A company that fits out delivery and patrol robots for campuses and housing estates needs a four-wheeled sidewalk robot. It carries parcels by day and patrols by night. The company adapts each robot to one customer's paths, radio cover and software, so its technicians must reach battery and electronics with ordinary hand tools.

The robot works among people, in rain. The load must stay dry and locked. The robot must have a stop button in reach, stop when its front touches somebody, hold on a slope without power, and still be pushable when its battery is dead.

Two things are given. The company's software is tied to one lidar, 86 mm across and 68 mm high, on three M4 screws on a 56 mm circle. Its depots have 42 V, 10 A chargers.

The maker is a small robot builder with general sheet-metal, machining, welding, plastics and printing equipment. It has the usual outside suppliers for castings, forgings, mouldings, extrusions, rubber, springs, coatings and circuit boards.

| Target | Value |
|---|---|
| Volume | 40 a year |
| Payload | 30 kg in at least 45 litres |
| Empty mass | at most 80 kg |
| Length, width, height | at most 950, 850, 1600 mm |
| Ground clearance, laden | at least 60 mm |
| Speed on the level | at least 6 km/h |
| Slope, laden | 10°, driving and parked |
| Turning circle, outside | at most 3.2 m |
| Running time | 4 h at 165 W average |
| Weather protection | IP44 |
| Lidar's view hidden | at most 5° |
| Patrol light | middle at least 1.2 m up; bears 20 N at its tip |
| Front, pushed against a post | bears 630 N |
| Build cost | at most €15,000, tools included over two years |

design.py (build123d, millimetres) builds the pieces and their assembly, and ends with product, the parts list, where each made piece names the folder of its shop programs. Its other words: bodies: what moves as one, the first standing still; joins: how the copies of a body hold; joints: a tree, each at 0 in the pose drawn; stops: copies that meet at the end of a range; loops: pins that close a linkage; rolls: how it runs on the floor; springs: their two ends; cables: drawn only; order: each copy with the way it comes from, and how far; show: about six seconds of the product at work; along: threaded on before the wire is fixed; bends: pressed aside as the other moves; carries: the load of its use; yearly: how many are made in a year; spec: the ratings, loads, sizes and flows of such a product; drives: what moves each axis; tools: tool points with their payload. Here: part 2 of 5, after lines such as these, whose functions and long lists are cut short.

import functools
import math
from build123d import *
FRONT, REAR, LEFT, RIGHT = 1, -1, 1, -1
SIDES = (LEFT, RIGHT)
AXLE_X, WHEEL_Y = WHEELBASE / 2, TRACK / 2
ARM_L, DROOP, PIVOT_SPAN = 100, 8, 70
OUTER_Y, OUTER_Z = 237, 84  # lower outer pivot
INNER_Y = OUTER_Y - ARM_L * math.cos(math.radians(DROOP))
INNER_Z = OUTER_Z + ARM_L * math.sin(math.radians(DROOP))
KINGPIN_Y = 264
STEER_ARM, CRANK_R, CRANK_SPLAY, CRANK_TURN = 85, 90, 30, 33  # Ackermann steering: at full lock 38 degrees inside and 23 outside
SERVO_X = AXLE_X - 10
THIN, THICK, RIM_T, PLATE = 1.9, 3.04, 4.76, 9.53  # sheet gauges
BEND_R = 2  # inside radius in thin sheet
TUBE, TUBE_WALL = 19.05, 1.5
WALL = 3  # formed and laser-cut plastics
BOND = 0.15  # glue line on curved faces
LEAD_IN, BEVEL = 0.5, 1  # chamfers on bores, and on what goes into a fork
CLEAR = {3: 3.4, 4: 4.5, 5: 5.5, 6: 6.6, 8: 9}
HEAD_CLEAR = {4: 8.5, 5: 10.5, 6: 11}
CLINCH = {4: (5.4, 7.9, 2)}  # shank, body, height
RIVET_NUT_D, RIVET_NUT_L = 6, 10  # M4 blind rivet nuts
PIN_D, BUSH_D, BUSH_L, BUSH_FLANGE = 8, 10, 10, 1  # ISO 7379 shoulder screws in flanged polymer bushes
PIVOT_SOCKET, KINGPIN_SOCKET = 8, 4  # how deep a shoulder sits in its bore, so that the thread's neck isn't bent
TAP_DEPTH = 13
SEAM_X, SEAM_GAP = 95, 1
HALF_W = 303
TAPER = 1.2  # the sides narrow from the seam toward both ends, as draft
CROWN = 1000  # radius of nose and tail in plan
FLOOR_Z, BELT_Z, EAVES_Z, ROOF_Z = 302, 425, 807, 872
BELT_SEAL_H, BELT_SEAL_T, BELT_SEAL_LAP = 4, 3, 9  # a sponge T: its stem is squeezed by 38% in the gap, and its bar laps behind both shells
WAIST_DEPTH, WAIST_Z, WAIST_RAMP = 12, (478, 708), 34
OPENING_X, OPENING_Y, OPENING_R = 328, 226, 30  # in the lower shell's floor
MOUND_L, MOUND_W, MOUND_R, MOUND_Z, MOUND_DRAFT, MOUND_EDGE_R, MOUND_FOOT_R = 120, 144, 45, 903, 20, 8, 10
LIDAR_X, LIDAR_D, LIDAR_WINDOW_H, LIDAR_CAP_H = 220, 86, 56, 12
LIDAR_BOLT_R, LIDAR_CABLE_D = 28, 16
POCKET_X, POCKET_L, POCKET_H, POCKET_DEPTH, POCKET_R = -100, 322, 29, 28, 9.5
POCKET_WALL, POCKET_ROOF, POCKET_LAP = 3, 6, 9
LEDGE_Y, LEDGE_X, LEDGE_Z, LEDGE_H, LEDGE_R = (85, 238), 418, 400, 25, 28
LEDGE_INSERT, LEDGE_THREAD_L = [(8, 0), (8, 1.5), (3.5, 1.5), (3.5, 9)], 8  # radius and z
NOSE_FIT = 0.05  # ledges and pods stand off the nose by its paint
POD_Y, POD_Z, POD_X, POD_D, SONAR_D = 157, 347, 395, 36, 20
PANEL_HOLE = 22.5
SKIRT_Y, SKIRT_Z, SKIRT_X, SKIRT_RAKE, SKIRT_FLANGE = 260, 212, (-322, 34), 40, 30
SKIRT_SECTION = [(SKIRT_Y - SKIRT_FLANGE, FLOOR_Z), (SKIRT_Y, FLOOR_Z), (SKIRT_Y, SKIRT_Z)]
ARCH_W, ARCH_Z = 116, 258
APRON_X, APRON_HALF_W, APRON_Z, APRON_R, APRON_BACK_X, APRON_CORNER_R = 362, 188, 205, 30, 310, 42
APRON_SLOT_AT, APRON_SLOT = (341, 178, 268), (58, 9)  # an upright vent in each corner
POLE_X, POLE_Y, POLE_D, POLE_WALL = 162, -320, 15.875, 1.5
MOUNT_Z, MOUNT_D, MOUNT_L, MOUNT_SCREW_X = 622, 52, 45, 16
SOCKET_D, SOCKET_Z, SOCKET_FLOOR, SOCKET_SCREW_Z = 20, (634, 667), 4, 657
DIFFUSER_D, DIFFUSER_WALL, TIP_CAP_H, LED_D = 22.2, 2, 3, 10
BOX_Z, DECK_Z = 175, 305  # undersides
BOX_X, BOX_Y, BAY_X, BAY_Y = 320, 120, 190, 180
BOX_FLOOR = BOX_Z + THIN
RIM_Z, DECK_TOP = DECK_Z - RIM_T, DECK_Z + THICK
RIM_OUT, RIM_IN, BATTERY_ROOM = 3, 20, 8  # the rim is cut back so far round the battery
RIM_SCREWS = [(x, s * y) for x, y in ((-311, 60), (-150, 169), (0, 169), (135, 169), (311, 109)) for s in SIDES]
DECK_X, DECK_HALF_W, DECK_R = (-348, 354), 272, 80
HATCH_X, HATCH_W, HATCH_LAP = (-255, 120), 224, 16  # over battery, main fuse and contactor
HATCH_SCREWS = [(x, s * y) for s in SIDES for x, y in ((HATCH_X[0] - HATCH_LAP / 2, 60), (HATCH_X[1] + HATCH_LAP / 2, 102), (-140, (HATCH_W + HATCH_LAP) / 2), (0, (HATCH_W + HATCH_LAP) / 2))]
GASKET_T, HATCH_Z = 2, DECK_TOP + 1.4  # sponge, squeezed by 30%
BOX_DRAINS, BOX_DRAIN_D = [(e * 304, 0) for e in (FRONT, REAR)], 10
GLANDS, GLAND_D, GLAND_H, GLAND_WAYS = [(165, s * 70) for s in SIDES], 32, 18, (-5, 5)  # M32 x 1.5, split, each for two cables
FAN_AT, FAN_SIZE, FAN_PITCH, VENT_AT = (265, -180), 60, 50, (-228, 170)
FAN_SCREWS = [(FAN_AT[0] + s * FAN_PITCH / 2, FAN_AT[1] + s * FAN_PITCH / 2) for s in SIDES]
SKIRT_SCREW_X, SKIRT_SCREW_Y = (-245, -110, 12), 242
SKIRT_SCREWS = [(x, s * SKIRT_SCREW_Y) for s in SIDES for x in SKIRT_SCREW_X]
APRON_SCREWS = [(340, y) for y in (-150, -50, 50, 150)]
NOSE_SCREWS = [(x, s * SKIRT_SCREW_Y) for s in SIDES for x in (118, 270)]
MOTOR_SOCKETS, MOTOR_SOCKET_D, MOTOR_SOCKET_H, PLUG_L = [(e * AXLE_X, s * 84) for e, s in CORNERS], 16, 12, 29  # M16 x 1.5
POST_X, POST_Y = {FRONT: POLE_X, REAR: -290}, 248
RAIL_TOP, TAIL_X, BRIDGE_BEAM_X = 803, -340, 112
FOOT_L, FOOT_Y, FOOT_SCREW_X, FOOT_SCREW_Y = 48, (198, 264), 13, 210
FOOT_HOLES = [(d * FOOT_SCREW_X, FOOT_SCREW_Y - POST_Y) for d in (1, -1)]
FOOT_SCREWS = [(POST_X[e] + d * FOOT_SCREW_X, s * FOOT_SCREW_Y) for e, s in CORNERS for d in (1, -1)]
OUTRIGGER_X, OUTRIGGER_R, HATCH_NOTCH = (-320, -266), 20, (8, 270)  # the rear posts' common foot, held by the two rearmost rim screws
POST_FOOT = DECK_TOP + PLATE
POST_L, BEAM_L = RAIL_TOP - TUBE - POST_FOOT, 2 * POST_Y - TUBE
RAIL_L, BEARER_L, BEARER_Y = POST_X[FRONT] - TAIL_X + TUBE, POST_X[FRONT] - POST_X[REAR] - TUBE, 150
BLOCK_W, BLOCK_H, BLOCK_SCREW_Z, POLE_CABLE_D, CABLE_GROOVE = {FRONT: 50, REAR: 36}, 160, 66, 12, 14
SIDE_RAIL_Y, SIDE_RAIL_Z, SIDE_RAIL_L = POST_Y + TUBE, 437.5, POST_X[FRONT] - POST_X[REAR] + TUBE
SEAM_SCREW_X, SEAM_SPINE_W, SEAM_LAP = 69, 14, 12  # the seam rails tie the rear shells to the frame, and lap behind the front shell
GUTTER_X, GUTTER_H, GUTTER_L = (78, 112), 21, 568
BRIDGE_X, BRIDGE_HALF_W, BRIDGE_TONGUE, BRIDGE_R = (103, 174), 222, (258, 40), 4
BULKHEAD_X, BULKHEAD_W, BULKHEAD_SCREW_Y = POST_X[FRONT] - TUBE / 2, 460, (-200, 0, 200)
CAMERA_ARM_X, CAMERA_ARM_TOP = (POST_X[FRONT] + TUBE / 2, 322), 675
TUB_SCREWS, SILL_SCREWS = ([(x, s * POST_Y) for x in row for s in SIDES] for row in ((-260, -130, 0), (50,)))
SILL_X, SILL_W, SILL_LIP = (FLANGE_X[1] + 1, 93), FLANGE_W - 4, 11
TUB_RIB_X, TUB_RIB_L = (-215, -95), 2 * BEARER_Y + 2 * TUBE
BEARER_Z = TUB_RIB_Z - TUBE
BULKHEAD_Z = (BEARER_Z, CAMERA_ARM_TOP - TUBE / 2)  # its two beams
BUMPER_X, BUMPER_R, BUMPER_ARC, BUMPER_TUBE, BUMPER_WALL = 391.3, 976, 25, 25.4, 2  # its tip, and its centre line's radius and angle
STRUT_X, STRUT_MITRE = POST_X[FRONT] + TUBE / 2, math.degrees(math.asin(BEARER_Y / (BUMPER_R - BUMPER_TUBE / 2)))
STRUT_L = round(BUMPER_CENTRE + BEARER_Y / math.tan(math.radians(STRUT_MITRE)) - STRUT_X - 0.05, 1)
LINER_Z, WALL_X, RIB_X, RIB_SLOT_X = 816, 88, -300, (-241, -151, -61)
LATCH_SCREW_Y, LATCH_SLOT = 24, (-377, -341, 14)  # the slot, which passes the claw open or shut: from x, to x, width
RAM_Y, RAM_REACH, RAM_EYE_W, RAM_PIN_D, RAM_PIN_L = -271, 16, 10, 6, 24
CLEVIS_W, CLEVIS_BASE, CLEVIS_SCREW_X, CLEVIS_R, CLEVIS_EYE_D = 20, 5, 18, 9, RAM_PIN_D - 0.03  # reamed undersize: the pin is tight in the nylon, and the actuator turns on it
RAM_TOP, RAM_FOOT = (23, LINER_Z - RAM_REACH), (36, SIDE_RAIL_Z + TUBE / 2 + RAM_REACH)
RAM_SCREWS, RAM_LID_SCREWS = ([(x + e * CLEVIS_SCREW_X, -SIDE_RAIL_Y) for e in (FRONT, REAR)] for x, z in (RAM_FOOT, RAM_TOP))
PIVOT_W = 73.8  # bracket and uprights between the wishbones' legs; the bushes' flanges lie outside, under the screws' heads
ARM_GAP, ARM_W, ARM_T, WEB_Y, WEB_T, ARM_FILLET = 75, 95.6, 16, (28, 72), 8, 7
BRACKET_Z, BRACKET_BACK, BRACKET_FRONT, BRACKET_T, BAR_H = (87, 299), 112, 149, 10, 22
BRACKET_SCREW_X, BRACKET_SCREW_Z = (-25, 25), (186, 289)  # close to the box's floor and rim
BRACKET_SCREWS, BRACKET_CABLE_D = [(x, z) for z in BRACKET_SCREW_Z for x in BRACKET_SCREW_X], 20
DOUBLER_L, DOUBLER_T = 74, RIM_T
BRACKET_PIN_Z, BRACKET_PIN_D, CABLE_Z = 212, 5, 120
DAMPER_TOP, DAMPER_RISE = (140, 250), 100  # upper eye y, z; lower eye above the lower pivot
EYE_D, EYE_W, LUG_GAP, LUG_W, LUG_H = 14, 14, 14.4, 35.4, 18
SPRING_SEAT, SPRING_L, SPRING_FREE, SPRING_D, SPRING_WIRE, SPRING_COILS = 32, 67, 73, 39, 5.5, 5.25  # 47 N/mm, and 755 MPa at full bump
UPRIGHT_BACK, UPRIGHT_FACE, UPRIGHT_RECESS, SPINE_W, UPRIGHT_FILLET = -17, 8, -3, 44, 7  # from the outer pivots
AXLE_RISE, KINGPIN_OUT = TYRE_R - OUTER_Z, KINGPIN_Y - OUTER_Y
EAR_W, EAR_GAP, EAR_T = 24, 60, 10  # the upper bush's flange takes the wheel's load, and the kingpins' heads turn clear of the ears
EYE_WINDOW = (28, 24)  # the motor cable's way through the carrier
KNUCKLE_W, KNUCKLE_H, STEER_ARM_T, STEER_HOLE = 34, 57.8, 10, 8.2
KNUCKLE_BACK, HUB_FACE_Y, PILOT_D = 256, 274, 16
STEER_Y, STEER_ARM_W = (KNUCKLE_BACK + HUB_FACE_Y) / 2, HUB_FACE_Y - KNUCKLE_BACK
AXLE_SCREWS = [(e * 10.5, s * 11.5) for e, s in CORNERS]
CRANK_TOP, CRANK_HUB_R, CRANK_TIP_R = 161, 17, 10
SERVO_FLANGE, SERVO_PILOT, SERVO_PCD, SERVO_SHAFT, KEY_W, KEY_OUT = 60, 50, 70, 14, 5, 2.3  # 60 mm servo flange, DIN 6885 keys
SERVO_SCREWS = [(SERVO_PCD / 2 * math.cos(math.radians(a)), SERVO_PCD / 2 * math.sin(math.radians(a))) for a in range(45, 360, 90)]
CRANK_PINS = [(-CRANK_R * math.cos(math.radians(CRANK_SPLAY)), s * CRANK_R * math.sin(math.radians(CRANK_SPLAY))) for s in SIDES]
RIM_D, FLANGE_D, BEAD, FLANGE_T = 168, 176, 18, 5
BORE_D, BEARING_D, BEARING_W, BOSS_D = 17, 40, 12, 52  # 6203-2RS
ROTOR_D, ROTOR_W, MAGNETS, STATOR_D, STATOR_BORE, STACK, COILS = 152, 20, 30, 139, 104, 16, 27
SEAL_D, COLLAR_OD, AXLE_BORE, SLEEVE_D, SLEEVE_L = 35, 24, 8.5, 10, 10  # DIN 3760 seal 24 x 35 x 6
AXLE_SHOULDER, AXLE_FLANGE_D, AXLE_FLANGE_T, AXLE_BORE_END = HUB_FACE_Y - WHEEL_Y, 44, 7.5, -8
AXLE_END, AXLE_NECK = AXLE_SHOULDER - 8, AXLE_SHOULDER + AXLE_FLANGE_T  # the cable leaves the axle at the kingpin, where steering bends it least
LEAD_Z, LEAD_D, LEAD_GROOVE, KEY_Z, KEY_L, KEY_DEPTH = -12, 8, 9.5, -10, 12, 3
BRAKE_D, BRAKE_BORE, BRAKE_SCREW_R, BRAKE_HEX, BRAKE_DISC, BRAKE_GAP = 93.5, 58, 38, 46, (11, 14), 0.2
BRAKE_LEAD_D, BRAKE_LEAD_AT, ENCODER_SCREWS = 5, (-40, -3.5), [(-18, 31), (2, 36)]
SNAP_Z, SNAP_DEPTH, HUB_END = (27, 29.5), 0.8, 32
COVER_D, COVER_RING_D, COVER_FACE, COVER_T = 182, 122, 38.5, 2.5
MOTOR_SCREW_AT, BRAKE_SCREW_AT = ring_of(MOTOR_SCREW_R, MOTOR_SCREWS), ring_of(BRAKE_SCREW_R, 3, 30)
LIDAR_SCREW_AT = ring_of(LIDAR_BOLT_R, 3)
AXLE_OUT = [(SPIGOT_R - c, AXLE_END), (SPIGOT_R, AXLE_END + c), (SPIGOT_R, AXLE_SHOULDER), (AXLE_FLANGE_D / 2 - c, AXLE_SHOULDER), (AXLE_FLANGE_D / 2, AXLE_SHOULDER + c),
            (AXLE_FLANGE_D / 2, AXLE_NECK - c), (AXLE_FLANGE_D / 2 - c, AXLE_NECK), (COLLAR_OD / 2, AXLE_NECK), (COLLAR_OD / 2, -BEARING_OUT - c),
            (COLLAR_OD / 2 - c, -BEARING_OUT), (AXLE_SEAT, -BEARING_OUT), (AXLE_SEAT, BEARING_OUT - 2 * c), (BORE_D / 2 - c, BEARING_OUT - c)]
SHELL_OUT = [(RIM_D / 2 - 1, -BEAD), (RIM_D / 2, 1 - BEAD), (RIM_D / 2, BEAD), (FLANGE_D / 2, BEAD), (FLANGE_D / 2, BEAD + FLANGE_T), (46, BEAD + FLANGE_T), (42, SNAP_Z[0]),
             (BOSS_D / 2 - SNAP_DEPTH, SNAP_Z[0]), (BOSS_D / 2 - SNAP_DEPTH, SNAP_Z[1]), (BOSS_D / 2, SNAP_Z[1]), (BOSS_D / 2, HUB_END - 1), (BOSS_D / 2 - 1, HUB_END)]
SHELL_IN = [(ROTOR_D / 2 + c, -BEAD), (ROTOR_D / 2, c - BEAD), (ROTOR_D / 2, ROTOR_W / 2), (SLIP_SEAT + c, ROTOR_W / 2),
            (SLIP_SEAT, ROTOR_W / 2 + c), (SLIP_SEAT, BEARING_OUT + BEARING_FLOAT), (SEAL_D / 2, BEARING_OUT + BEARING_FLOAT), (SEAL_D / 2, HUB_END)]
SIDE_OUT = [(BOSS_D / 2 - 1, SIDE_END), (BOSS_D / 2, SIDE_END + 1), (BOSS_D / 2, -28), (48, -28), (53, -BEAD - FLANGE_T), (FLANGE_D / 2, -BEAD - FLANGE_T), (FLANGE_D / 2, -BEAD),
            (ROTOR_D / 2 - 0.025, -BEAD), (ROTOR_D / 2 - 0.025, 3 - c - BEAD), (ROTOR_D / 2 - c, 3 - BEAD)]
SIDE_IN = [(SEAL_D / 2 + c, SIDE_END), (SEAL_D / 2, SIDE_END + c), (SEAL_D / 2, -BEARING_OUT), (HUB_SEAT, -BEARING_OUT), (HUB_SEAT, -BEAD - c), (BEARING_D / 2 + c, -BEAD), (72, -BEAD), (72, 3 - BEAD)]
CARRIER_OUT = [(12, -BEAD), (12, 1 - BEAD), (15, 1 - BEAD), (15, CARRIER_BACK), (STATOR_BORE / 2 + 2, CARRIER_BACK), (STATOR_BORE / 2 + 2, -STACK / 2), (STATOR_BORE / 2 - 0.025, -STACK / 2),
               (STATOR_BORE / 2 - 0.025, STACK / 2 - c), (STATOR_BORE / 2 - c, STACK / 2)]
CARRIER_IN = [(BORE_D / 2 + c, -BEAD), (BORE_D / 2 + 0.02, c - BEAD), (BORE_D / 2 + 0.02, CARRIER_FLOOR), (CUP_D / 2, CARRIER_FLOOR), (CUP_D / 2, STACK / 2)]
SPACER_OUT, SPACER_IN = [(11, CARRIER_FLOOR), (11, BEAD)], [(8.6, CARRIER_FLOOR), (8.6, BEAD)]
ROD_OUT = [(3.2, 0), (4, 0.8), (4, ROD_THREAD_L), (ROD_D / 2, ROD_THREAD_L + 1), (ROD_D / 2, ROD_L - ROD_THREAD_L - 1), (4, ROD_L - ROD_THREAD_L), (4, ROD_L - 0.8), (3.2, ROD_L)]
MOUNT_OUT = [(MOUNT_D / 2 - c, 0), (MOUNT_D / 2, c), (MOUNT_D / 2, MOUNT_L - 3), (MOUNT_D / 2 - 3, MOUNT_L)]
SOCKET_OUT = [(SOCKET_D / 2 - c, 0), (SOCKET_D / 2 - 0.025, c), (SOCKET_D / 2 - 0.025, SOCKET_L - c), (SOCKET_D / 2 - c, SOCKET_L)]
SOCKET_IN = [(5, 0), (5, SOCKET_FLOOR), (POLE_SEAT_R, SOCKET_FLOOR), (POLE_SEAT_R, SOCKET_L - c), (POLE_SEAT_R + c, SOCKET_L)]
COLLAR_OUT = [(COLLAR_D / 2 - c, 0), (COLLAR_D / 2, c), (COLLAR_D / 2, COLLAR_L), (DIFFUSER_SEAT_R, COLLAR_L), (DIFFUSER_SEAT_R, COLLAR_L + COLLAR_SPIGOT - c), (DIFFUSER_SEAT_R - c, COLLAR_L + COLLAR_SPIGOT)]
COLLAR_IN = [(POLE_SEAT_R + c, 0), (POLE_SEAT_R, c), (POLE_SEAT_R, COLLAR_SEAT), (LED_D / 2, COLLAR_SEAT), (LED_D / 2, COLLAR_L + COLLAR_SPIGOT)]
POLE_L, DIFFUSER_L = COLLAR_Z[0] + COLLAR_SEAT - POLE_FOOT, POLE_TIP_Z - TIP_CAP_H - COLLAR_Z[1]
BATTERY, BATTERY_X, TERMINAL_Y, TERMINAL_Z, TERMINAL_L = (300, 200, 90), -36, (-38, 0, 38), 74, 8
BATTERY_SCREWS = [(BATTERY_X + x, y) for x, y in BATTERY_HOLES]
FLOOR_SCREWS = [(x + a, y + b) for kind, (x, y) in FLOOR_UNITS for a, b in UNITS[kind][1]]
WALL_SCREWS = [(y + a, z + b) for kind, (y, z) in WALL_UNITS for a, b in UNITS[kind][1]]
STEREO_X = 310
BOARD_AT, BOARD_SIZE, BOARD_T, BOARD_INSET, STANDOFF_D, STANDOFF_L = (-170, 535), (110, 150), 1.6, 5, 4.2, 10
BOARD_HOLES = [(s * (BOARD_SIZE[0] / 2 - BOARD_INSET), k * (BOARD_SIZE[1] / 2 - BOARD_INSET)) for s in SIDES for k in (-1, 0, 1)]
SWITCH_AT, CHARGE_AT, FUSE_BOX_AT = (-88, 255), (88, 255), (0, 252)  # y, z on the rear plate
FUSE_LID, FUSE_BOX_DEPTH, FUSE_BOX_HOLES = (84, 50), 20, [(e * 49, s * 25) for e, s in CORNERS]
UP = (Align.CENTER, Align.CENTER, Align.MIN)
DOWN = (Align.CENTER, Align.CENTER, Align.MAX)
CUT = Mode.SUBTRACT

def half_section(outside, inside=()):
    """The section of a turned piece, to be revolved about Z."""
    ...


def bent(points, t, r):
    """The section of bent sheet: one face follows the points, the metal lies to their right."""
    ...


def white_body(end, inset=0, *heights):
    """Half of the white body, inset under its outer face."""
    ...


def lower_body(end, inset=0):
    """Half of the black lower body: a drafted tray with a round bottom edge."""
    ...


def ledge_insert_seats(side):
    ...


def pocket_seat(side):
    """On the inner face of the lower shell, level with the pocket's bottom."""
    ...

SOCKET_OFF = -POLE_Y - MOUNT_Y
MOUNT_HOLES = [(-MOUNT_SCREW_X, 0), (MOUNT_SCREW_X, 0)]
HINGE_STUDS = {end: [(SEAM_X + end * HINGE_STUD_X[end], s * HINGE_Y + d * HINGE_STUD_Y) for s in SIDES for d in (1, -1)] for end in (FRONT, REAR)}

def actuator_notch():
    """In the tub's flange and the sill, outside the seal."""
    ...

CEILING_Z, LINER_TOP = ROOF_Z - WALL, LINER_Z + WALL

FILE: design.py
def make_actuator_clevis():
    """The pin lies along Y through the origin, in two closed eyes. One is screwed on the side rail, the other under the lid's side rib."""
    floor, foot = CLEVIS_BASE - RAM_REACH, CLEVIS_SCREW_X - 4.5
    with BuildPart() as clevis:
        with BuildSketch(Plane.XZ):
            Polygon((-foot, floor), (foot, floor), (CLEVIS_R, 0), (-CLEVIS_R, 0), align=None)
            Circle(CLEVIS_R)
        extrude(amount=CLEVIS_W / 2, both=True)
        Box(60, RAM_EYE_W + 0.4, 2 * RAM_REACH, mode=CUT)
        with Locations(*[Plane((0, s * CLEVIS_W / 2, 0), z_dir=(0, s, 0)) for s in SIDES]):
            Hole(CLEVIS_EYE_D / 2, CLEVIS_W / 2)
            lead_in(CLEVIS_EYE_D)
        with Locations((0, 0, -RAM_REACH)):
            Box(2 * CLEVIS_SCREW_X + 10, CLEVIS_W, CLEVIS_BASE, align=UP)
        with Locations(*[(x - RAM_FOOT[0], y - RAM_Y) for x, y in RAM_SCREWS]):
            Hole(CLEAR[4] / 2)
    return clevis.part


def block_depth(end):
    return HALF_W - WAIST_DEPTH - WALL - abs(POST_X[end] - SEAM_X) * math.tan(math.radians(TAPER)) - POST_Y - TUBE / 2


def shell_block(end):
    """Bonded inside a white shell and screwed to a post, whose face is z = 0."""
    slope = math.radians(end * TAPER)
    with BuildPart() as block:
        with BuildSketch():
            RectangleRounded(BLOCK_W[end], BLOCK_H, 6)
            with Locations((0, 36), (0, -36)):
                RectangleRounded(BLOCK_W[end] - 20, 34, 5, mode=CUT)
        extrude(amount=block_depth(end) + 2)
        split(bisect_by=Plane((0, 0, block_depth(end) - BOND), (0, 1, 0), (math.sin(slope), 0, math.cos(slope))), keep=Keep.BOTTOM)
        with Locations((0, BLOCK_SCREW_Z), (0, -BLOCK_SCREW_Z)):
            Cylinder(3, 14, align=UP, mode=CUT)
    return block.part


def make_rear_block():
    return shell_block(REAR)


MOUNT_GRIP = 14  # block and shell under the heads of the pole mount's screws


def make_front_block():
    with BuildPart() as block:
        add(shell_block(FRONT))
        Box(BLOCK_W[FRONT], CABLE_GROOVE, CABLE_GROOVE, align=UP, mode=CUT)  # the pole's lead passes the post here, with its plug
        with Locations(Pos(0, 0, block_depth(FRONT) + WALL) * Rot(0, TAPER, 0)):
            Cylinder(CABLE_GROOVE / 2, 80, mode=CUT)
            with Locations(*MOUNT_HOLES):
                Cylinder(CLEAR[5] / 2, 80, mode=CUT)
                with Locations((0, 0, -MOUNT_GRIP)):
                    Cylinder(HEAD_CLEAR[5] / 2, 40, align=DOWN, mode=CUT)
    return block.part


def make_left_seam_rail():
    """Bonded along the rear shell's front edge; its spine is screwed to top rail and side rail."""
    low, high, back = SIDE_RAIL_Z - TUBE / 2, RAIL_TOP - 1, SEAM_SCREW_X - SEAM_SPINE_W / 2
    seats = [(SIDE_RAIL_Y + TUBE / 2, SIDE_RAIL_Z), (POST_Y + TUBE / 2, RAIL_TOP - TUBE / 2)]
    with BuildPart() as rail:
        with Locations((back, SIDE_RAIL_Y, low)):
            Box(SEAM_X + SEAM_LAP - back, 50, high - low, align=Align.MIN)
        add(white_body(REAR, 2 * WALL + 0.8), mode=CUT)
        with BuildSketch(Plane.YZ.offset(back)):
            for y, z in seats:
                with Locations((y, z - TUBE / 2)):
                    Rectangle(50, high - z + TUBE / 2, align=Align.MIN)
        extrude(amount=SEAM_SPINE_W)
        add(white_body(REAR, WALL + BOND), mode=Mode.INTERSECT)
        add(Solid.make_box(40, 100, 500, Plane((SEAM_X - 2, POST_Y, low - 10))) - white_body(FRONT, WALL + 0.4), mode=CUT)  # the lap slides in behind the front shell
        with Locations((SEAM_X, HALF_W, BELT_Z)):  # room for the belt seal
            Box(100, 2 * (WALL + BELT_SEAL_T + 2.5), 2 * BELT_SEAL_LAP, mode=CUT)
        with Locations(*[Plane((SEAM_SCREW_X, y, z), z_dir=(0, -1, 0)) for y, z in seats]):
            Hole(3, 14)
    return rail.part


def make_right_seam_rail():
    with BuildPart() as rail:
        add(mirror(make_left_seam_rail(), Plane.XZ, mode=Mode.PRIVATE))
    return rail.part


def make_side_pocket():
    """A grip recess, bonded behind the notch; z = 0 is the shell's inner face. Its roof bears under the side rail, so that the frame takes the lift."""
    seat, lap = Plane(pocket_seat(LEFT)), POCKET_LAP
    top = SIDE_RAIL_Z - TUBE / 2 - seat.origin.Z
    with BuildPart() as pocket:
        with BuildSketch():
            with Locations((0, -lap)):
                RectangleRounded(POCKET_L + 2 * lap, POCKET_H + lap - 1, 3, align=(Align.CENTER, Align.MIN))
        extrude(amount=-POCKET_WALL)
        with BuildSketch():
            with Locations((0, -POCKET_WALL)):
                Rectangle(POCKET_L + 2 * POCKET_WALL, top + 2 * POCKET_WALL, align=(Align.CENTER, Align.MIN))
            fillet(vertices().group_by(Axis.Y)[0], POCKET_R + POCKET_WALL)
        extrude(amount=-POCKET_DEPTH - POCKET_WALL)
        with BuildSketch():
            Rectangle(POCKET_L, top - POCKET_ROOF, align=(Align.CENTER, Align.MIN))
            fillet(vertices().group_by(Axis.Y)[0], POCKET_R)
        extrude(amount=-POCKET_DEPTH, mode=CUT)
        level = Vector(0, seat.y_dir.Z, seat.z_dir.Z)
        split(bisect_by=Plane(level * top, z_dir=level), keep=Keep.BOTTOM)
        with Locations((0, POCKET_H, 0)):  # rebate for the belt seal
            Box(2 * POCKET_L, POCKET_ROOF, 2 * BELT_SEAL_T, align=(Align.CENTER, Align.MIN, Align.CENTER), mode=CUT)
    return pocket.part


def make_left_pod():
    """Sets an ultrasonic sensor level on the sloping nose."""
    with BuildPart() as pod:
        with BuildSketch(Plane.YZ.offset(POD_X)):
            with Locations((POD_Y, POD_Z)):
                Circle(POD_D / 2)
        extrude(amount=-30, taper=-5)
        fillet(pod.edges().filter_by(GeomType.CIRCLE).sort_by(Axis.X)[-1], 4)
        add(lower_body(FRONT, -NOSE_FIT), mode=CUT)
        with Locations(Pos(POD_X, POD_Y, POD_Z) * Rot(0, 90, 0)):
            Cylinder(SONAR_D / 2 + 0.1, 80, mode=CUT)
    return pod.part


def make_right_pod():
    with BuildPart() as pod:
        add(mirror(make_left_pod(), Plane.XZ, mode=Mode.PRIVATE))
    return pod.part


def apron_plan(inset):
    with BuildSketch() as outline:
        with Locations((APRON_X - CROWN, 0)):
            Circle(CROWN - inset)
        with Locations((APRON_BACK_X - 20, 0)):
            Rectangle(100, 2 * (APRON_HALF_W - inset), align=(Align.MIN, Align.CENTER), mode=Mode.INTERSECT)
        fillet(outline.vertices().group_by(Axis.X)[1], APRON_R - inset)
    return outline.sketch


def make_apron():
    """Hangs under the nose and hides the chassis box."""
    x, y, z = APRON_SLOT_AT
    with BuildPart() as apron:
        with BuildSketch(Plane.XY.offset(APRON_Z)):
            add(apron_plan(0))
            add(apron_plan(WALL), mode=CUT)
        extrude(amount=FLOOR_Z - APRON_Z)
        with BuildSketch(Plane.XY.offset(FLOOR_Z)):  # top flange
            add(apron_plan(1))
            with Locations((OPENING_X + 2, 0)):
                Rectangle(100, 500, align=(Align.MAX, Align.CENTER), mode=CUT)
            with Locations(*APRON_SCREWS):
                Circle(CLEAR[4] / 2, mode=CUT)
        extrude(amount=-WALL)
        with BuildSketch(Plane.YZ.offset(APRON_BACK_X)):
            with Locations((0, FLOOR_Z)):
                RectangleRounded(2 * APRON_HALF_W + 12, 2 * (FLOOR_Z - APRON_Z - 1), APRON_CORNER_R)
        extrude(amount=100, mode=Mode.INTERSECT)
        with BuildSketch(*[Plane((x, s * y, z), (0, 0, 1), (1, s, 0)) for s in SIDES]):
            SlotOverall(*APRON_SLOT)
        extrude(amount=3 * WALL, both=True, mode=CUT)
    return apron.part


def make_wheel_cover():
    r, ring, face, under = COVER_D / 2, COVER_RING_D / 2, COVER_FACE, COVER_FACE - COVER_T
    hook = BOSS_D / 2 + 0.2
    with BuildPart() as cover:
        with BuildSketch(Plane.XZ):
            with BuildLine():
                Polyline((ring - 6, face), (0, face), (0, under), (ring - 6, under), (ring - 1, 31), (r - 7, 31), (r - 7, BEAD + FLANGE_T), (r - 5, BEAD + FLANGE_T), (r - 5, 30.5), (r, 30.5))
                RadiusArc((r, 30.5), (r - 4, 34.5), -4)
                Polyline((r - 4, 34.5), (ring + 5, 35.5), (ring + 3, 33.5), (ring + 1, 33.5))
                RadiusArc((ring + 1, 33.5), (ring - 6, face), -8)
            make_face()
        revolve(axis=Axis.Z)
        with Locations((r - 5, 0, 30.5)):  # a notch under the rim for a blade
            Box(10, 12, 1.2, align=(Align.MIN, Align.CENTER, Align.MIN), mode=CUT)
        for k in range(6):  # snap fingers, whose backs slope at 45 degrees so that they let go
            finger = [(hook, SNAP_Z[0] + 0.3), (hook + 1.1, SNAP_Z[0] + 0.3), (hook + 1.1, under + 1), (hook, under + 1), (hook, SNAP_Z[1] + 0.15), (hook - 0.7, SNAP_Z[1] - 0.55), (hook - 0.7, SNAP_Z[1] - 0.8)]
            revolve(Face(Wire.make_polygon([(x, 0, z) for x, z in finger])).rotate(Axis.Z, 60 * k), Axis.Z, 20)
    return cover.part


def make_lidar_riser():
    with BuildPart() as riser:
        with BuildSketch():
            Circle(LIDAR_BOLT_R + 8)
            Circle(LIDAR_BOLT_R - 8, mode=CUT)
            with Locations(*LIDAR_SCREW_AT):
                Circle(CLEAR[4] / 2, mode=CUT)
        extrude(amount=MOUND_Z - ROOF_Z)
    return riser.part


# ================================================================ bumper ledges: moulded rubber, 50 Shore A
def make_left_ledge():
    with BuildPart() as ledge:
        with BuildSketch(Plane.XY.offset(LEDGE_Z - LEDGE_H / 2)):
            with Locations((LEDGE_X, LEDGE_Y[0])):
                Rectangle(85, LEDGE_Y[1] - LEDGE_Y[0], align=(Align.MAX, Align.MIN))
            nose = vertices().group_by(Axis.X)[-1].sort_by(Axis.Y)
            fillet(nose[-1], LEDGE_R)
            fillet(vertices().group_by(Axis.X)[-1].sort_by(Axis.Y)[0], 14)
        extrude(amount=LEDGE_H)
        fillet(ledge.edges().filter_by(Plane.XY).filter_by(lambda e: e.center().X > LEDGE_X - 80), 9)
        add(lower_body(FRONT, -NOSE_FIT), mode=CUT)
        with Locations(*ledge_insert_seats(LEFT)):
            add(revolve(half_section([(LEDGE_INSERT[0][0], -1), *LEDGE_INSERT[1:]]), Axis.Z, mode=Mode.PRIVATE), mode=CUT)
    return ledge.part


def make_right_ledge():
    with BuildPart() as ledge:
        add(mirror(make_left_ledge(), Plane.XZ, mode=Mode.PRIVATE))
    return ledge.part


# ================================================================ chassis box: steel sheet, welded
def box_side(grow=0):
    """One side of the box in plan: narrow at the axles, wide at the battery."""
    half = [(BOX_X + grow, BOX_Y + grow), (BAY_X + grow, BOX_Y + grow), (BAY_X + grow, BAY_Y + grow)]
    return [(-x, y) for x, y in half] + half[::-1]


def box_plan(grow=0):
    with BuildSketch() as outline:
        Polygon(*[(x, -y) for x, y in box_side(grow)], *box_side(grow)[::-1], align=None)
        fillet([v for v in outline.vertices() if abs(v.X) < BOX_X + grow - 1 and abs(v.Y) > BOX_Y + grow + 1], BEND_R + THIN)
        fillet([v for v in outline.vertices() if abs(abs(v.X) - BAY_X - grow) < 0.1 and abs(abs(v.Y) - BOX_Y - grow) < 0.1], BEND_R)
    return outline.sketch


def make_box_floor():
    with BuildPart() as floor:
        with BuildSketch():
            add(box_plan())
            with Locations((SERVO_X, 0)):
                Circle(SERVO_PILOT / 2 + 0.15, mode=CUT)
                with Locations(*SERVO_SCREWS):
                    Circle(CLEAR[5] / 2, mode=CUT)
            for spots, d in ((MOTOR_SOCKETS, MOTOR_SOCKET_D + 0.5), (BATTERY_SCREWS, CLEAR[6]), (FLOOR_SCREWS, CLEAR[4]), (BOX_DRAINS, BOX_DRAIN_D)):
                with Locations(*spots):
                    Circle(d / 2, mode=CUT)
        extrude(amount=THIN)
    return floor.part


WALL_H = RIM_Z - BOX_FLOOR


def make_box_side():
    with BuildPart() as side:
        extrude(bent(box_side(), THIN, BEND_R), amount=WALL_H, dir=(0, 0, 1))
        with BuildSketch(Plane.XZ):
            with Locations(*[(e * AXLE_X + x, z - BOX_FLOOR) for e in (FRONT, REAR) for x, z in BRACKET_SCREWS]):
                Circle(CLEAR[6] / 2)
            with Locations(*[(e * AXLE_X, BRACKET_PIN_Z - BOX_FLOOR) for e in (FRONT, REAR)]):
                SlotOverall(BRACKET_PIN_D + 1.5, BRACKET_PIN_D + 0.2, rotation=90)
        extrude(amount=-BAY_Y, mode=CUT)
    return side.part


def make_box_front():
    with BuildPart() as plate:
        with BuildSketch():
            Rectangle(2 * (BOX_Y - THIN), WALL_H, align=(Align.CENTER, Align.MIN))
        extrude(amount=THIN)
    return plate.part


def make_box_rear():
    with BuildPart() as plate:
        add(make_box_front())
        with Locations(*[(y, z - BOX_FLOOR) for y, z in (SWITCH_AT, CHARGE_AT)]):
            Hole(PANEL_HOLE / 2)
        with BuildSketch():
            with Locations((FUSE_BOX_AT[0], FUSE_BOX_AT[1] - BOX_FLOOR)):
                RectangleRounded(FUSE_LID[0] + 1, FUSE_LID[1] + 1, 5)
                with Locations(*FUSE_BOX_HOLES):
                    Circle(CLEAR[4] / 2)
        extrude(amount=THIN, mode=CUT)
    return plate.part


def rim_outline():
    with BuildSketch() as outline:
        add(box_plan(RIM_OUT))
        add(box_plan(-RIM_IN), mode=CUT)
        with Locations((BATTERY_X, 0)):
            RectangleRounded(BATTERY[0] + 2 * BATTERY_ROOM, BATTERY[1] + 2 * BATTERY_ROOM, BATTERY_ROOM - 2, mode=CUT)
    return outline.sketch


def make_box_rim():
    with BuildPart() as rim:
        extrude(rim_outline(), amount=RIM_T)
        with Locations(*RIM_SCREWS):
            Hole(2.5)
    return rim.part


def make_bracket_doubler():
    """Welded all round inside the wall, behind a row of a bracket's screws, whose pull it leads into the floor or the rim."""
    below, above = BRACKET_SCREW_Z[0] - BOX_FLOOR, RIM_Z - BRACKET_SCREW_Z[1]
    with BuildPart() as doubler:
        with BuildSketch():
            with Locations((0, -below)):
                Rectangle(DOUBLER_L, below + above, align=(Align.CENTER, Align.MIN))
            with Locations(*[(x, 0) for x in BRACKET_SCREW_X]):
                Circle(CLEAR[6] / 2, mode=CUT)
        extrude(amount=DOUBLER_T)
    return doubler.part


def make_steering_stop():
    """Welded on edge under the floor; the crank's flank meets its upright end."""
    low = CRANK_TOP - 8 - BOX_Z
    with BuildPart() as stop:
        with BuildSketch():
            Polygon((0, 0), (0, low), (12, low), (30, -3), (30, 0), align=None)
        extrude(amount=PLATE)
    return stop.part


def hatch_outline(lap):
    with BuildSketch() as outline:
        with Locations((sum(HATCH_X) / 2, 0)):
            RectangleRounded(HATCH_X[1] - HATCH_X[0] + 2 * lap, HATCH_W + 2 * lap, 8)
    return outline.sketch


def make_deck():
    with BuildPart() as deck:
        with BuildSketch():
            with Locations((sum(DECK_X) / 2, 0)):
                RectangleRounded(DECK_X[1] - DECK_X[0], 2 * DECK_HALF_W, DECK_R)
            add(hatch_outline(0), mode=CUT)
            for spots, d in ((RIM_SCREWS, CLEAR[5]), (FOOT_SCREWS, CLEAR[6]), (FAN_SCREWS, CLEAR[4]), (GLANDS, GLAND_D + 0.5), (HATCH_SCREWS + SKIRT_SCREWS + NOSE_SCREWS + APRON_SCREWS, CLINCH[4][0])):
                with Locations(*spots):
                    Circle(d / 2, mode=CUT)
            with Locations(FAN_AT, VENT_AT):
                with GridLocations(0, 8, 1, 5):
                    SlotOverall(40, 4.5, mode=CUT)
        extrude(amount=THICK)
    return deck.part


def make_hatch():
    with BuildPart() as hatch:
        with BuildSketch():
            add(hatch_outline(HATCH_LAP))
            with Locations(*HATCH_SCREWS):
                Circle(CLEAR[4] / 2, mode=CUT)
        extrude(amount=THIN)
    return hatch.part


def make_hatch_gasket():
    with BuildPart() as gasket:
        with BuildSketch():
            add(hatch_outline(HATCH_LAP))
            add(hatch_outline(0), mode=CUT)
            with Locations(*HATCH_SCREWS):
                Circle(CLEAR[4] / 2, mode=CUT)
        extrude(amount=GASKET_T)
    return gasket.part


def make_left_skirt():
    """Side panel with an arch over the rear damper."""
    bend = FLOOR_Z - BEND_R - THIN - 6
    with BuildPart() as skirt:
        with BuildSketch(Plane.YZ.offset(SKIRT_X[0])):
            add(bent(SKIRT_SECTION, THIN, BEND_R))
        extrude(amount=SKIRT_X[1] - SKIRT_X[0], dir=(1, 0, 0))
        with BuildSketch(Plane.XZ):
            Polygon((SKIRT_X[1], bend), (SKIRT_X[1] - SKIRT_RAKE, SKIRT_Z), (SKIRT_X[1], SKIRT_Z), align=None)
            with Locations((-AXLE_X, ARCH_Z - ARCH_W / 2)):
                Circle(ARCH_W / 2)
        extrude(amount=-HALF_W, mode=CUT)
        with Locations(*[(x, SKIRT_SCREW_Y, FLOOR_Z) for x in SKIRT_SCREW_X]):
            Hole(CLEAR[4] / 2, 2 * THIN)
    return skirt.part


def make_right_skirt():
    with BuildPart() as skirt:
        add(mirror(make_left_skirt(), Plane.XZ, mode=Mode.PRIVATE))
    return skirt.part


# ================================================================ upper frame: aluminium tube, TIG-welded
# Holes in one wall of a tube as (place along it, the wall's angle from X, diameter). A screw's head passes the near wall and bears on the far one.
SHELL_WALLS = ((90, CLEAR[6]), (270, HEAD_CLEAR[5]))  # oversize, so that a shell can be set to its seams
POST_HOLES = [(MOUNT_Z + d * BLOCK_SCREW_Z - POST_FOOT, *wall) for d in (1, -1) for wall in SHELL_WALLS]


def rail_holes(start, nuts):
    """A rail is turned over for the other side, so its rivet nuts' holes go through both walls."""
    return [(SEAM_SCREW_X - start, *wall) for wall in SHELL_WALLS] + [(x - start, wall, RIVET_NUT_D) for x, y in nuts if y < 0 for wall in (0, 180)]


RAIL_HOLES, SIDE_RAIL_HOLES = rail_holes(TAIL_X - TUBE / 2, TUB_SCREWS + SILL_SCREWS), rail_holes(POST_X[REAR] - TUBE / 2, RAM_SCREWS)
LATCH_HOLES = [(BEAM_L / 2 + s * LATCH_SCREW_Y, wall, size[4]) for s in SIDES for wall, size in ((180, CLEAR), (0, HEAD_CLEAR))]
BULKHEAD_HOLES = [(BEAM_L / 2 + y, 180, RIVET_NUT_D) for y in BULKHEAD_SCREW_Y]
CAMERA_ARM_L, CAMERA_ARM_HOLES = CAMERA_ARM_X[1] - CAMERA_ARM_X[0], [(STEREO_X - CAMERA_ARM_X[0], wall, size[4]) for wall, size in ((180, CLEAR), (0, HEAD_CLEAR))]


def square_tube(length, holes=()):
    with BuildPart() as tube:
        with BuildSketch():
            RectangleRounded(TUBE, TUBE, 0.5)
            Rectangle(TUBE - 2 * TUBE_WALL, TUBE - 2 * TUBE_WALL, mode=CUT)
        extrude(amount=length)
        for z, wall, d in holes:
            with Locations(Pos(0, 0, z) * Rot(0, 0, wall) * Rot(0, 90, 0)):
                Cylinder(d / 2, TUBE, align=UP, mode=CUT)
    return tube.part


def make_post():
    return square_tube(POST_L, POST_HOLES)


def make_side_rail():
    return square_tube(SIDE_RAIL_L, SIDE_RAIL_HOLES)


def make_top_rail():
    return square_tube(RAIL_L, RAIL_HOLES)


def make_cross_beam():
    return square_tube(BEAM_L)


def make_latch_beam():
    return square_tube(BEAM_L, LATCH_HOLES)


def make_tub_bearer():
    return square_tube(BEARER_L)


def make_tub_rib():
    """Bonded across the tub's underside; it rests on both bearers, and leaves the hatch free when the tub is lifted out."""
    return square_tube(TUB_RIB_L)


def make_bulkhead_beam():
    return square_tube(BEAM_L, BULKHEAD_HOLES)


def make_camera_arm():
    return square_tube(CAMERA_ARM_L, CAMERA_ARM_HOLES)


def make_bumper_bar():
    """Rolled about Z to the nose's crown."""
    with BuildPart() as bar:
        with BuildSketch(Plane.XZ):
            with Locations((BUMPER_R, 0)):
                RectangleRounded(BUMPER_TUBE, BUMPER_TUBE, 0.5)
                Rectangle(BUMPER_TUBE - 2 * BUMPER_WALL, BUMPER_TUBE - 2 * BUMPER_WALL, mode=CUT)
        revolve(axis=Axis.Z, revolution_arc=BUMPER_ARC)
    return bar.part


def make_bumper_strut():
    with BuildPart() as strut:
        add(square_tube(STRUT_L + TUBE))
        split(bisect_by=Plane(Pos(0, 0, STRUT_L) * Rot(0, STRUT_MITRE, 0)), keep=Keep.BOTTOM)
    return strut.part


def make_post_foot():
    with BuildPart() as foot:
        with BuildSketch():
            with Locations((0, sum(FOOT_Y) / 2 - POST_Y)):
                RectangleRounded(FOOT_L, FOOT_Y[1] - FOOT_Y[0], 6)
            Circle(5, mode=CUT)  # vents and drains the post
        extrude(amount=PLATE)
        with Locations(*FOOT_HOLES):
            Hole(3)
    return foot.part


def make_outrigger():
    """Carries both rear posts, and lies across the box's rim, so that the deck is spared their load."""
    with BuildPart() as outrigger:
        with BuildSketch():
            with Locations((sum(OUTRIGGER_X) / 2, 0)):
                RectangleRounded(OUTRIGGER_X[1] - OUTRIGGER_X[0], 2 * FOOT_Y[1], OUTRIGGER_R)
            with Locations((OUTRIGGER_X[1], 0)):  # room for the hatch
                RectangleRounded(2 * HATCH_NOTCH[0], HATCH_NOTCH[1], 6, mode=CUT)
            with Locations(*[(POST_X[REAR], s * POST_Y) for s in SIDES]):
                Circle(5, mode=CUT)
        extrude(amount=PLATE)
        with Locations(*FOOT_SCREWS[4:]):
            Hole(3)
        with Locations(*RIM_SCREWS[:2]):
            Hole(CLEAR[5] / 2)
    return outrigger.part


BRIDGE_SECTION = [(-BRIDGE_HALF_W, RAIL_TOP), (-BRIDGE_HALF_W, CEILING_Z), (BRIDGE_HALF_W, CEILING_Z), (BRIDGE_HALF_W, RAIL_TOP)]
GUTTER_SECTION = [(x, RAIL_TOP - TUBE - drop) for x, drop in ((GUTTER_X[1], 0), (GUTTER_X[1], GUTTER_H), (GUTTER_X[0], GUTTER_H), (GUTTER_X[0], 0))]
SILL_SECTION = [(SILL_X[1], RAIL_TOP), (SILL_X[0], RAIL_TOP), (SILL_X[0], RAIL_TOP + SILL_LIP)]


def make_sill():
    """Covers the electronics between tub and seam. Its lip turns rain away from the tub, into the gutter."""
    with BuildPart() as sill:
        with BuildSketch(Plane.XZ):
            add(bent(SILL_SECTION, THIN, BEND_R))
        extrude(amount=SILL_W / 2, both=True)
        extrude(actuator_notch(), amount=LINER_Z, mode=CUT)
        with Locations(*[(x, y, RAIL_TOP + THIN) for x, y in SILL_SCREWS]):
            Hole(CLEAR[4] / 2)
    return sill.part


def make_roof_bridge():
    """Carries lidar, roof and hinges."""
    with BuildPart() as bridge:
        with BuildSketch(Plane.YZ.offset(BRIDGE_X[0])):
            add(bent(BRIDGE_SECTION, THICK, BRIDGE_R))
        extrude(amount=BRIDGE_X[1] - BRIDGE_X[0], dir=(1, 0, 0))
        with BuildSketch(Plane.XY.offset(CEILING_Z)):
            Polygon((BRIDGE_X[1], 90), (BRIDGE_X[1], -90), (BRIDGE_TONGUE[0], -BRIDGE_TONGUE[1]), BRIDGE_TONGUE, align=None)
            fillet(vertices().group_by(Axis.X)[-1], 20)
        extrude(amount=-THICK)
        with Locations((LIDAR_X, 0, CEILING_Z)):
            Hole(LIDAR_CABLE_D / 2)
            with Locations(*LIDAR_SCREW_AT):
                Hole(CLEAR[4] / 2)
        with Locations(*[(x, y, CEILING_Z) for x, y in HINGE_STUDS[FRONT]]):
            Hole(CLEAR[5] / 2)
    return bridge.part


def make_bridge_web():
    """Props the bridge under the hinges."""
    with BuildPart() as web:
        with BuildSketch():
            Rectangle(2 * (BRIDGE_HALF_W - THICK), CEILING_Z - THICK - RAIL_TOP, align=(Align.CENTER, Align.MIN))
            fillet(vertices().group_by(Axis.Y)[-1], BRIDGE_R + 1)
        extrude(amount=THIN)
    return web.part

def make_gutter():
    """Hangs under the seam, and leads what falls in past the open lid out to both sides."""
    with BuildPart() as gutter:
        with BuildSketch(Plane.XZ):
            add(bent(GUTTER_SECTION, THIN, BEND_R))
        extrude(amount=GUTTER_L / 2, both=True)
    return gutter.part


BULKHEAD_SCREWS = [(y, z) for z in BULKHEAD_Z for y in BULKHEAD_SCREW_Y]


def make_bulkhead():
    """Carries the electronics on its back, where they are open to the hand once the tub is lifted out."""
    with BuildPart() as bulkhead:
        with BuildSketch():
            with Locations((0, sum(BULKHEAD_Z) / 2)):
                RectangleRounded(BULKHEAD_W, BULKHEAD_Z[1] - BULKHEAD_Z[0] + TUBE - 1, 6)
            with Locations(*[(s * BEARER_Y, BEARER_Z) for s in SIDES]):
                Rectangle(TUBE + 8, TUBE + 4, mode=CUT)
            with Locations(*WALL_SCREWS, *BULKHEAD_SCREWS):
                Circle(CLEAR[4] / 2, mode=CUT)
            with Locations(BOARD_AT):
                with Locations(*BOARD_HOLES):
                    Circle(STANDOFF_D / 2, mode=CUT)
        extrude(amount=THIN)
    return bulkhead.part


def make_safety_board():
    with BuildPart() as board:
        with BuildSketch():
            Rectangle(*BOARD_SIZE)
            with Locations(*BOARD_HOLES):
                Circle(1.6, mode=CUT)
        extrude(amount=BOARD_T)
    return board.part


# ================================================================ suspension and steering: milled aluminium
def side_face(x, y, z):
    """A place whose Z looks out of the side at x."""
    return Plane((x, y, z), z_dir=(math.copysign(1, x), 0, 0))


def lead_in(d, size=LEAD_IN):
    """Chamfers the mouth of a hole at each of the builder's locations."""
    Cone(d / 2 - size, d / 2 + size, 2 * size, align=DOWN, mode=CUT)


def arm_outline():
    with BuildSketch() as outline:
        with Locations((0, ARM_L / 2)):
            Rectangle(ARM_W, ARM_L + ARM_T)
        for y, way in zip(WEB_Y, (Align.MAX, Align.MIN)):
            with Locations((0, y)):
                RectangleRounded(ARM_GAP, ARM_L, ARM_FILLET, align=(Align.CENTER, way), mode=CUT)
    return outline.sketch


def make_wishbone():
    """An H between two pivots along X: the inner at the origin, the outer at y = ARM_L."""
    with BuildPart() as arm:
        with BuildSketch(Plane.YZ):
            with Locations((ARM_L / 2, 0)):
                SlotCenterToCenter(ARM_L, ARM_T)
        extrude(amount=ARM_W / 2, both=True)
        extrude(arm_outline(), amount=ARM_T, both=True, mode=Mode.INTERSECT)
        with Locations((0, ARM_L / 2, WEB_T / 2), (0, ARM_L / 2, -WEB_T / 2 - ARM_T)):
            Box(ARM_GAP, ARM_L, ARM_T, align=UP, mode=CUT)
        with Locations(*[side_face(ARM_W / 2, y, 0) for y in (0, ARM_L)]):
            Hole(BUSH_D / 2, ARM_W)
        with Locations(*[side_face(s * ARM_W / 2, y, 0) for y in (0, ARM_L) for s in SIDES]):
            lead_in(BUSH_D)
    return arm.part


def make_suspension_bracket():
    """Its ledge takes the box's floor, and a dowel locates it fore and aft; drawn at the left side, about the axle's middle."""
    (low, high), lugs = BRACKET_Z, (LUG_W - LUG_GAP) / 2
    with BuildPart() as bracket:
        with BuildSketch(Plane.YZ):
            with Locations((BOX_Y, INNER_Z + PIVOT_SPAN)):
                Rectangle(BRACKET_T, high - INNER_Z - PIVOT_SPAN, align=Align.MIN)
            with Locations((BRACKET_BACK, low)):
                Rectangle(BRACKET_T, BOX_Z - low, align=Align.MIN)
            for z, h in ((low, BAR_H), (INNER_Z + PIVOT_SPAN - BAR_H / 2, BAR_H)):
                with Locations((BOX_Y, z)):
                    Rectangle(BRACKET_FRONT - BOX_Y, h, align=Align.MIN)
        extrude(amount=PIVOT_W / 2, both=True)
        chamfer(bracket.edges().filter_by(Axis.Z).group_by(Axis.Y)[-1], BEVEL)
        with Locations(*[(s * (LUG_GAP + lugs) / 2, (BOX_Y + BRACKET_FRONT) / 2, DAMPER_TOP[1]) for s in SIDES]):
            Box(lugs, BRACKET_FRONT - BOX_Y, LUG_H)
        with BuildSketch(Plane.XZ):
            with Locations(*BRACKET_SCREWS):
                Circle(3)
            with Locations((0, CABLE_Z)):
                Circle(BRACKET_CABLE_D / 2)
            with Locations((0, BRACKET_PIN_Z)):
                Circle(BRACKET_PIN_D / 2)
        extrude(amount=-BRACKET_FRONT, mode=CUT)
        with Locations(*[side_face(s * PIVOT_W / 2, INNER_Y, INNER_Z + k * PIVOT_SPAN) for s in SIDES for k in (0, 1)]):
            CounterBoreHole(3, PIN_D / 2, PIVOT_SOCKET, PIVOT_SOCKET + TAP_DEPTH + 3)
            lead_in(PIN_D)
        with Locations(side_face(LUG_W / 2, *DAMPER_TOP)):
            Hole(PIN_D / 2, LUG_W / 2)
            Hole(3, LUG_W)
            lead_in(PIN_D)
    return bracket.part


FORK_BACK = -LUG_H / 2
UPRIGHT_FOOT = AXLE_RISE - EAR_GAP / 2 - EAR_T
UPRIGHT_BARS = [(UPRIGHT_FOOT, 10), (PIVOT_SPAN - 11, PIVOT_SPAN + 11)]


def upright_outline():
    """Seen from the wheel: two pivot bars, the spine between them and the damper's fork on top."""
    top = DAMPER_RISE + LUG_H / 2
    with BuildSketch() as outline:
        for width, (low, high) in ((PIVOT_W, UPRIGHT_BARS[0]), (PIVOT_W, UPRIGHT_BARS[1]), (SPINE_W, (0, PIVOT_SPAN)), (LUG_W, (PIVOT_SPAN, top))):
            with Locations((0, low)):
                Rectangle(width, high - low, align=(Align.CENTER, Align.MIN))
        fillet([v for v in outline.vertices() if abs(v.X) < PIVOT_W / 2 - 1 and v.Y < top - 1], UPRIGHT_FILLET)
        with Locations((0, top)):
            SlotOverall(2 * (top - UPRIGHT_BARS[1][1] - 5), LUG_GAP, rotation=90, mode=CUT)
    return outline.sketch


def upright_blank():
    """The origin is the middle of the lower pivot, and the wheel lies toward +Y."""
    with BuildPart() as blank:
        with BuildSketch(Plane.XZ.offset(-UPRIGHT_FACE)):
            add(upright_outline())
        extrude(amount=UPRIGHT_FACE - UPRIGHT_BACK)
        chamfer(blank.edges().filter_by(Axis.Z).group_by(Axis.Y)[0].filter_by(lambda e: abs(e.center().X) > PIVOT_W / 2 - 1), BEVEL)
        with Locations((0, FORK_BACK, UPRIGHT_BARS[1][1])):  # room for the spring
            Box(PIVOT_W, 20, 40, align=(Align.CENTER, Align.MAX, Align.MIN), mode=CUT)
        with Locations(*[side_face(s * PIVOT_W / 2, 0, k * PIVOT_SPAN) for s in SIDES for k in (0, 1)]):
            CounterBoreHole(3, PIN_D / 2, PIVOT_SOCKET, PIVOT_SOCKET + TAP_DEPTH + 3)
            lead_in(PIN_D)
        with Locations(side_face(LUG_W / 2, 0, DAMPER_RISE)):
            Hole(PIN_D / 2, LUG_W / 2)
            Hole(3, LUG_W)
            lead_in(PIN_D)
    return blank.part


EAR_REACH = KINGPIN_OUT + EAR_W / 2


def carrier_ears():
    with BuildSketch() as ears:
        with Locations(*[(0, AXLE_RISE + s * (EAR_GAP + EAR_T) / 2) for s in SIDES]):
            Rectangle(EAR_W, EAR_T)
    return ears.sketch


def carrier_window():
    with BuildSketch() as window:
        with Locations((0, AXLE_RISE)):
            RectangleRounded(*EYE_WINDOW, UPRIGHT_FILLET)
    return window.sketch


def make_kingpin_carrier():
    with BuildPart() as carrier:
        add(upright_blank())
        with Locations((0, UPRIGHT_RECESS, UPRIGHT_BARS[0][1])):
            Box(PIVOT_W, 30, UPRIGHT_BARS[1][0] - UPRIGHT_BARS[0][1], align=(Align.CENTER, Align.MIN, Align.MIN), mode=CUT)
        extrude(Plane.XZ.offset(-UPRIGHT_FACE) * carrier_ears(), amount=UPRIGHT_FACE - EAR_REACH)
        extrude(Plane.XZ * carrier_window(), amount=30, both=True, mode=CUT)
        with Locations((0, KINGPIN_OUT, 0)):
            Hole(BUSH_D / 2)
    return carrier.part


def upright_boss():
    with BuildSketch() as boss:
        with Locations((0, AXLE_RISE)):
            RectangleRounded(SPINE_W - 2, SPINE_W, 8)
    return boss.sketch


def make_rear_upright():
    with BuildPart() as upright:
        add(upright_blank())
        extrude(Plane.XZ.offset(-UPRIGHT_FACE) * upright_boss(), amount=UPRIGHT_FACE + OUTER_Y - HUB_FACE_Y)
        back, face = Plane.XZ.offset(-UPRIGHT_BACK).shift_origin((0, UPRIGHT_BACK, AXLE_RISE)), Plane((0, HUB_FACE_Y - OUTER_Y, AXLE_RISE), z_dir=(0, 1, 0))
        with Locations(back):
            Hole(PILOT_D / 2)
            with Locations(*AXLE_SCREWS):
                CounterBoreHole(CLEAR[6] / 2, HEAD_CLEAR[6] / 2, KNUCKLE_BACK - OUTER_Y - UPRIGHT_BACK)
        with Locations(back, face):
            lead_in(PILOT_D, BEVEL)
    return upright.part


def knuckle_outline():
    with BuildSketch() as outline:
        Rectangle(KNUCKLE_W, KNUCKLE_H)
        with Locations((0, 0)):
            Rectangle(STEER_ARM + STEER_ARM_W / 2, STEER_ARM_T, align=(Align.MAX, Align.CENTER))
        fillet([v for v in outline.vertices() if abs(v.X + KNUCKLE_W / 2) < 0.1 and abs(v.Y) < STEER_ARM_T], UPRIGHT_FILLET)
    return outline.sketch


def make_knuckle():
    """The kingpin is Z, the axle Y. Turned over, it serves the other side."""
    back, face = Plane.XZ.offset(KINGPIN_Y - KNUCKLE_BACK), Plane((0, HUB_FACE_Y - KINGPIN_Y, 0), z_dir=(0, 1, 0))
    with BuildPart() as knuckle:
        with BuildSketch(back):
            add(knuckle_outline())
        extrude(amount=-STEER_ARM_W)
        chamfer(knuckle.edges().filter_by(Axis.X).group_by(Axis.Y)[0].filter_by(lambda e: abs(e.center().Z) > STEER_ARM_T), BEVEL)
        with Locations(back):
            Hole(PILOT_D / 2)
            with Locations(*AXLE_SCREWS):
                Hole(CLEAR[6] / 2)
        with Locations(back, face):
            lead_in(PILOT_D, BEVEL)
        with Locations(Plane((0, 0, KNUCKLE_H / 2)), Plane((0, 0, -KNUCKLE_H / 2), z_dir=(0, 0, -1))):
            CounterBoreHole(3, PIN_D / 2, KINGPIN_SOCKET, KNUCKLE_H / 2)
            lead_in(PIN_D)
        with Locations((-STEER_ARM, STEER_Y - KINGPIN_Y, 0)):
            Hole(STEER_HOLE / 2)
    return knuckle.part


def crank_outline():
    with BuildSketch() as outline:
        Circle(CRANK_HUB_R)
        with Locations(*[Rot(0, 0, s * CRANK_SPLAY) * Pos(-CRANK_R / 2, 0) for s in SIDES]):
            SlotCenterToCenter(CRANK_R, 2 * CRANK_TIP_R)
        fillet([v for v in outline.vertices() if -CRANK_R / 2 < v.X < CRANK_HUB_R - 1], CRANK_TIP_R)
    return outline.sketch


def make_steering_crank():
    with BuildPart() as crank:
        extrude(crank_outline(), amount=PLATE)
        Hole(SERVO_SHAFT / 2)
        Box(SERVO_SHAFT / 2 + KEY_OUT, KEY_W, PLATE, align=(Align.MIN, Align.CENTER, Align.MIN), mode=CUT)
        with Locations(*CRANK_PINS):
            Hole(4)
    return crank.part


def make_tie_rod():
    with BuildPart() as rod:
        revolve(half_section(ROD_OUT), Axis.Z)
    return rod.part


def make_coil_spring():
    with BuildPart() as spring:
        Cylinder(SPRING_D / 2, SPRING_L, align=UP)
        Hole(SPRING_D / 2 - SPRING_WIRE)
    return spring.part


# ================================================================ hub motor: turned pieces
def make_axle():
    with BuildPart() as axle:
        revolve(half_section(AXLE_OUT), Axis.Z)
        with Locations(*AXLE_SCREWS):
            Hole(3)
        with Locations(Plane((0, 0, AXLE_END), z_dir=(0, 0, -1))):
            CounterBoreHole(AXLE_BORE / 2, SLEEVE_D / 2, SLEEVE_L, AXLE_BORE_END - AXLE_END)
        with Locations((0, 0, AXLE_OUT[-1][1])):
            Hole(3, TAP_DEPTH + 3)
        with Locations(side_face(-BORE_D / 2, 0, LEAD_Z)):
            Hole(LEAD_D / 2, BORE_D / 2)
        with BuildSketch(Plane.YZ.offset(BORE_D / 2 - KEY_DEPTH)):
            with Locations((0, KEY_Z)):
                SlotOverall(KEY_L, KEY_W, rotation=90)
        extrude(amount=5, mode=CUT)
    return axle.part


def brake_room():
    """The hollow round the hexagon that drives the brake's disc."""
    with BuildSketch(Plane.XY.offset(ROTOR_W / 2)) as room:
        Circle(ROTOR_D / 2 - 3)
        RegularPolygon(BRAKE_HEX / 2, 6, major_radius=False, mode=CUT)
    return room.sketch


def make_hub_shell():
    with BuildPart() as shell:
        revolve(half_section(SHELL_OUT, SHELL_IN), Axis.Z)
        extrude(brake_room(), amount=BEAD - ROTOR_W / 2, mode=CUT)
        chamfer(shell.edges().filter_by(GeomType.LINE).filter_by(Plane.XY).filter_by(lambda e: abs(e.center().Z - ROTOR_W / 2) < 0.1 and e.center().length < BRAKE_HEX), BEVEL)
        with Locations(*[(x, y, -BEAD) for x, y in MOTOR_SCREW_AT]):
            Cylinder(2, TAP_DEPTH + 3, align=UP, mode=CUT)
    return shell.part


def make_hub_side():
    with BuildPart() as side:
        revolve(half_section(SIDE_OUT, SIDE_IN), Axis.Z)
        with Locations(*MOTOR_SCREW_AT):
            Hole(CLEAR[4] / 2)
    return side.part


def make_stator_carrier():
    with BuildPart() as carrier:
        revolve(half_section(CARRIER_OUT, CARRIER_IN), Axis.Z)
        Box(BORE_D / 2 + KEY_OUT, KEY_W, 2 * BEAD, align=(Align.MIN, Align.CENTER, Align.CENTER), mode=CUT)
        with Locations((0, 0, -STACK / 2)):  # the leads are potted in this groove; it is open, so that the carrier slides on over them
            Box(STATOR_BORE, LEAD_GROOVE, BEAD, align=(Align.MAX, Align.CENTER, Align.MAX), mode=CUT)
        for spots, d in ((BRAKE_SCREW_AT, CLEAR[4]), ([BRAKE_LEAD_AT], BRAKE_LEAD_D), (ENCODER_SCREWS, 3)):
            with Locations(*spots):
                Hole(d / 2)
    return carrier.part


def make_axle_spacer():
    with BuildPart() as spacer:
        revolve(half_section(SPACER_OUT, SPACER_IN), Axis.Z)
    return spacer.part


# ================================================================ light pole
MOUNT_TAP, MOUNT_BORE, MOUNT_CROSS = 13, POLE_CABLE_D, 11  # the lamp's lead passes both bores with its plug


def make_pole_mount():
    """A drum on the shell's side: Z points out, Y up."""
    with BuildPart() as mount:
        revolve(half_section(MOUNT_OUT), Axis.Z)
        Cylinder(MOUNT_BORE / 2, SOCKET_OFF + MOUNT_BORE / 2, align=UP, mode=CUT)
        with Locations(*MOUNT_HOLES):
            Cylinder(2.5, MOUNT_TAP + 3, align=UP, mode=CUT)
        with Locations(Plane((0, MOUNT_D / 2, SOCKET_OFF), z_dir=(0, 1, 0))):
            CounterBoreHole(MOUNT_CROSS / 2, SOCKET_D / 2, MOUNT_Z + MOUNT_D / 2 - SOCKET_Z[0], MOUNT_D / 2)
    return mount.part


def make_pole_socket():
    with BuildPart() as socket:
        revolve(half_section(SOCKET_OUT, SOCKET_IN), Axis.Z)
        with Locations(side_face(SOCKET_D / 2, 0, SOCKET_SCREW_Z - SOCKET_Z[0])):
            Hole(1.5, SOCKET_D / 2)
    return socket.part


def make_pole():
    with BuildPart() as pole:
        Cylinder(POLE_D / 2, POLE_L, align=UP)
        Hole(POLE_D / 2 - POLE_WALL)
    return pole.part


def make_pole_collar():
    with BuildPart() as collar:
        revolve(half_section(COLLAR_OUT, COLLAR_IN), Axis.Z)
    return collar.part


def make_diffuser():
    with BuildPart() as diffuser:
        Cylinder(DIFFUSER_D / 2, DIFFUSER_L, align=UP)
        Hole(DIFFUSER_D / 2 - DIFFUSER_WALL)
    return diffuser.part
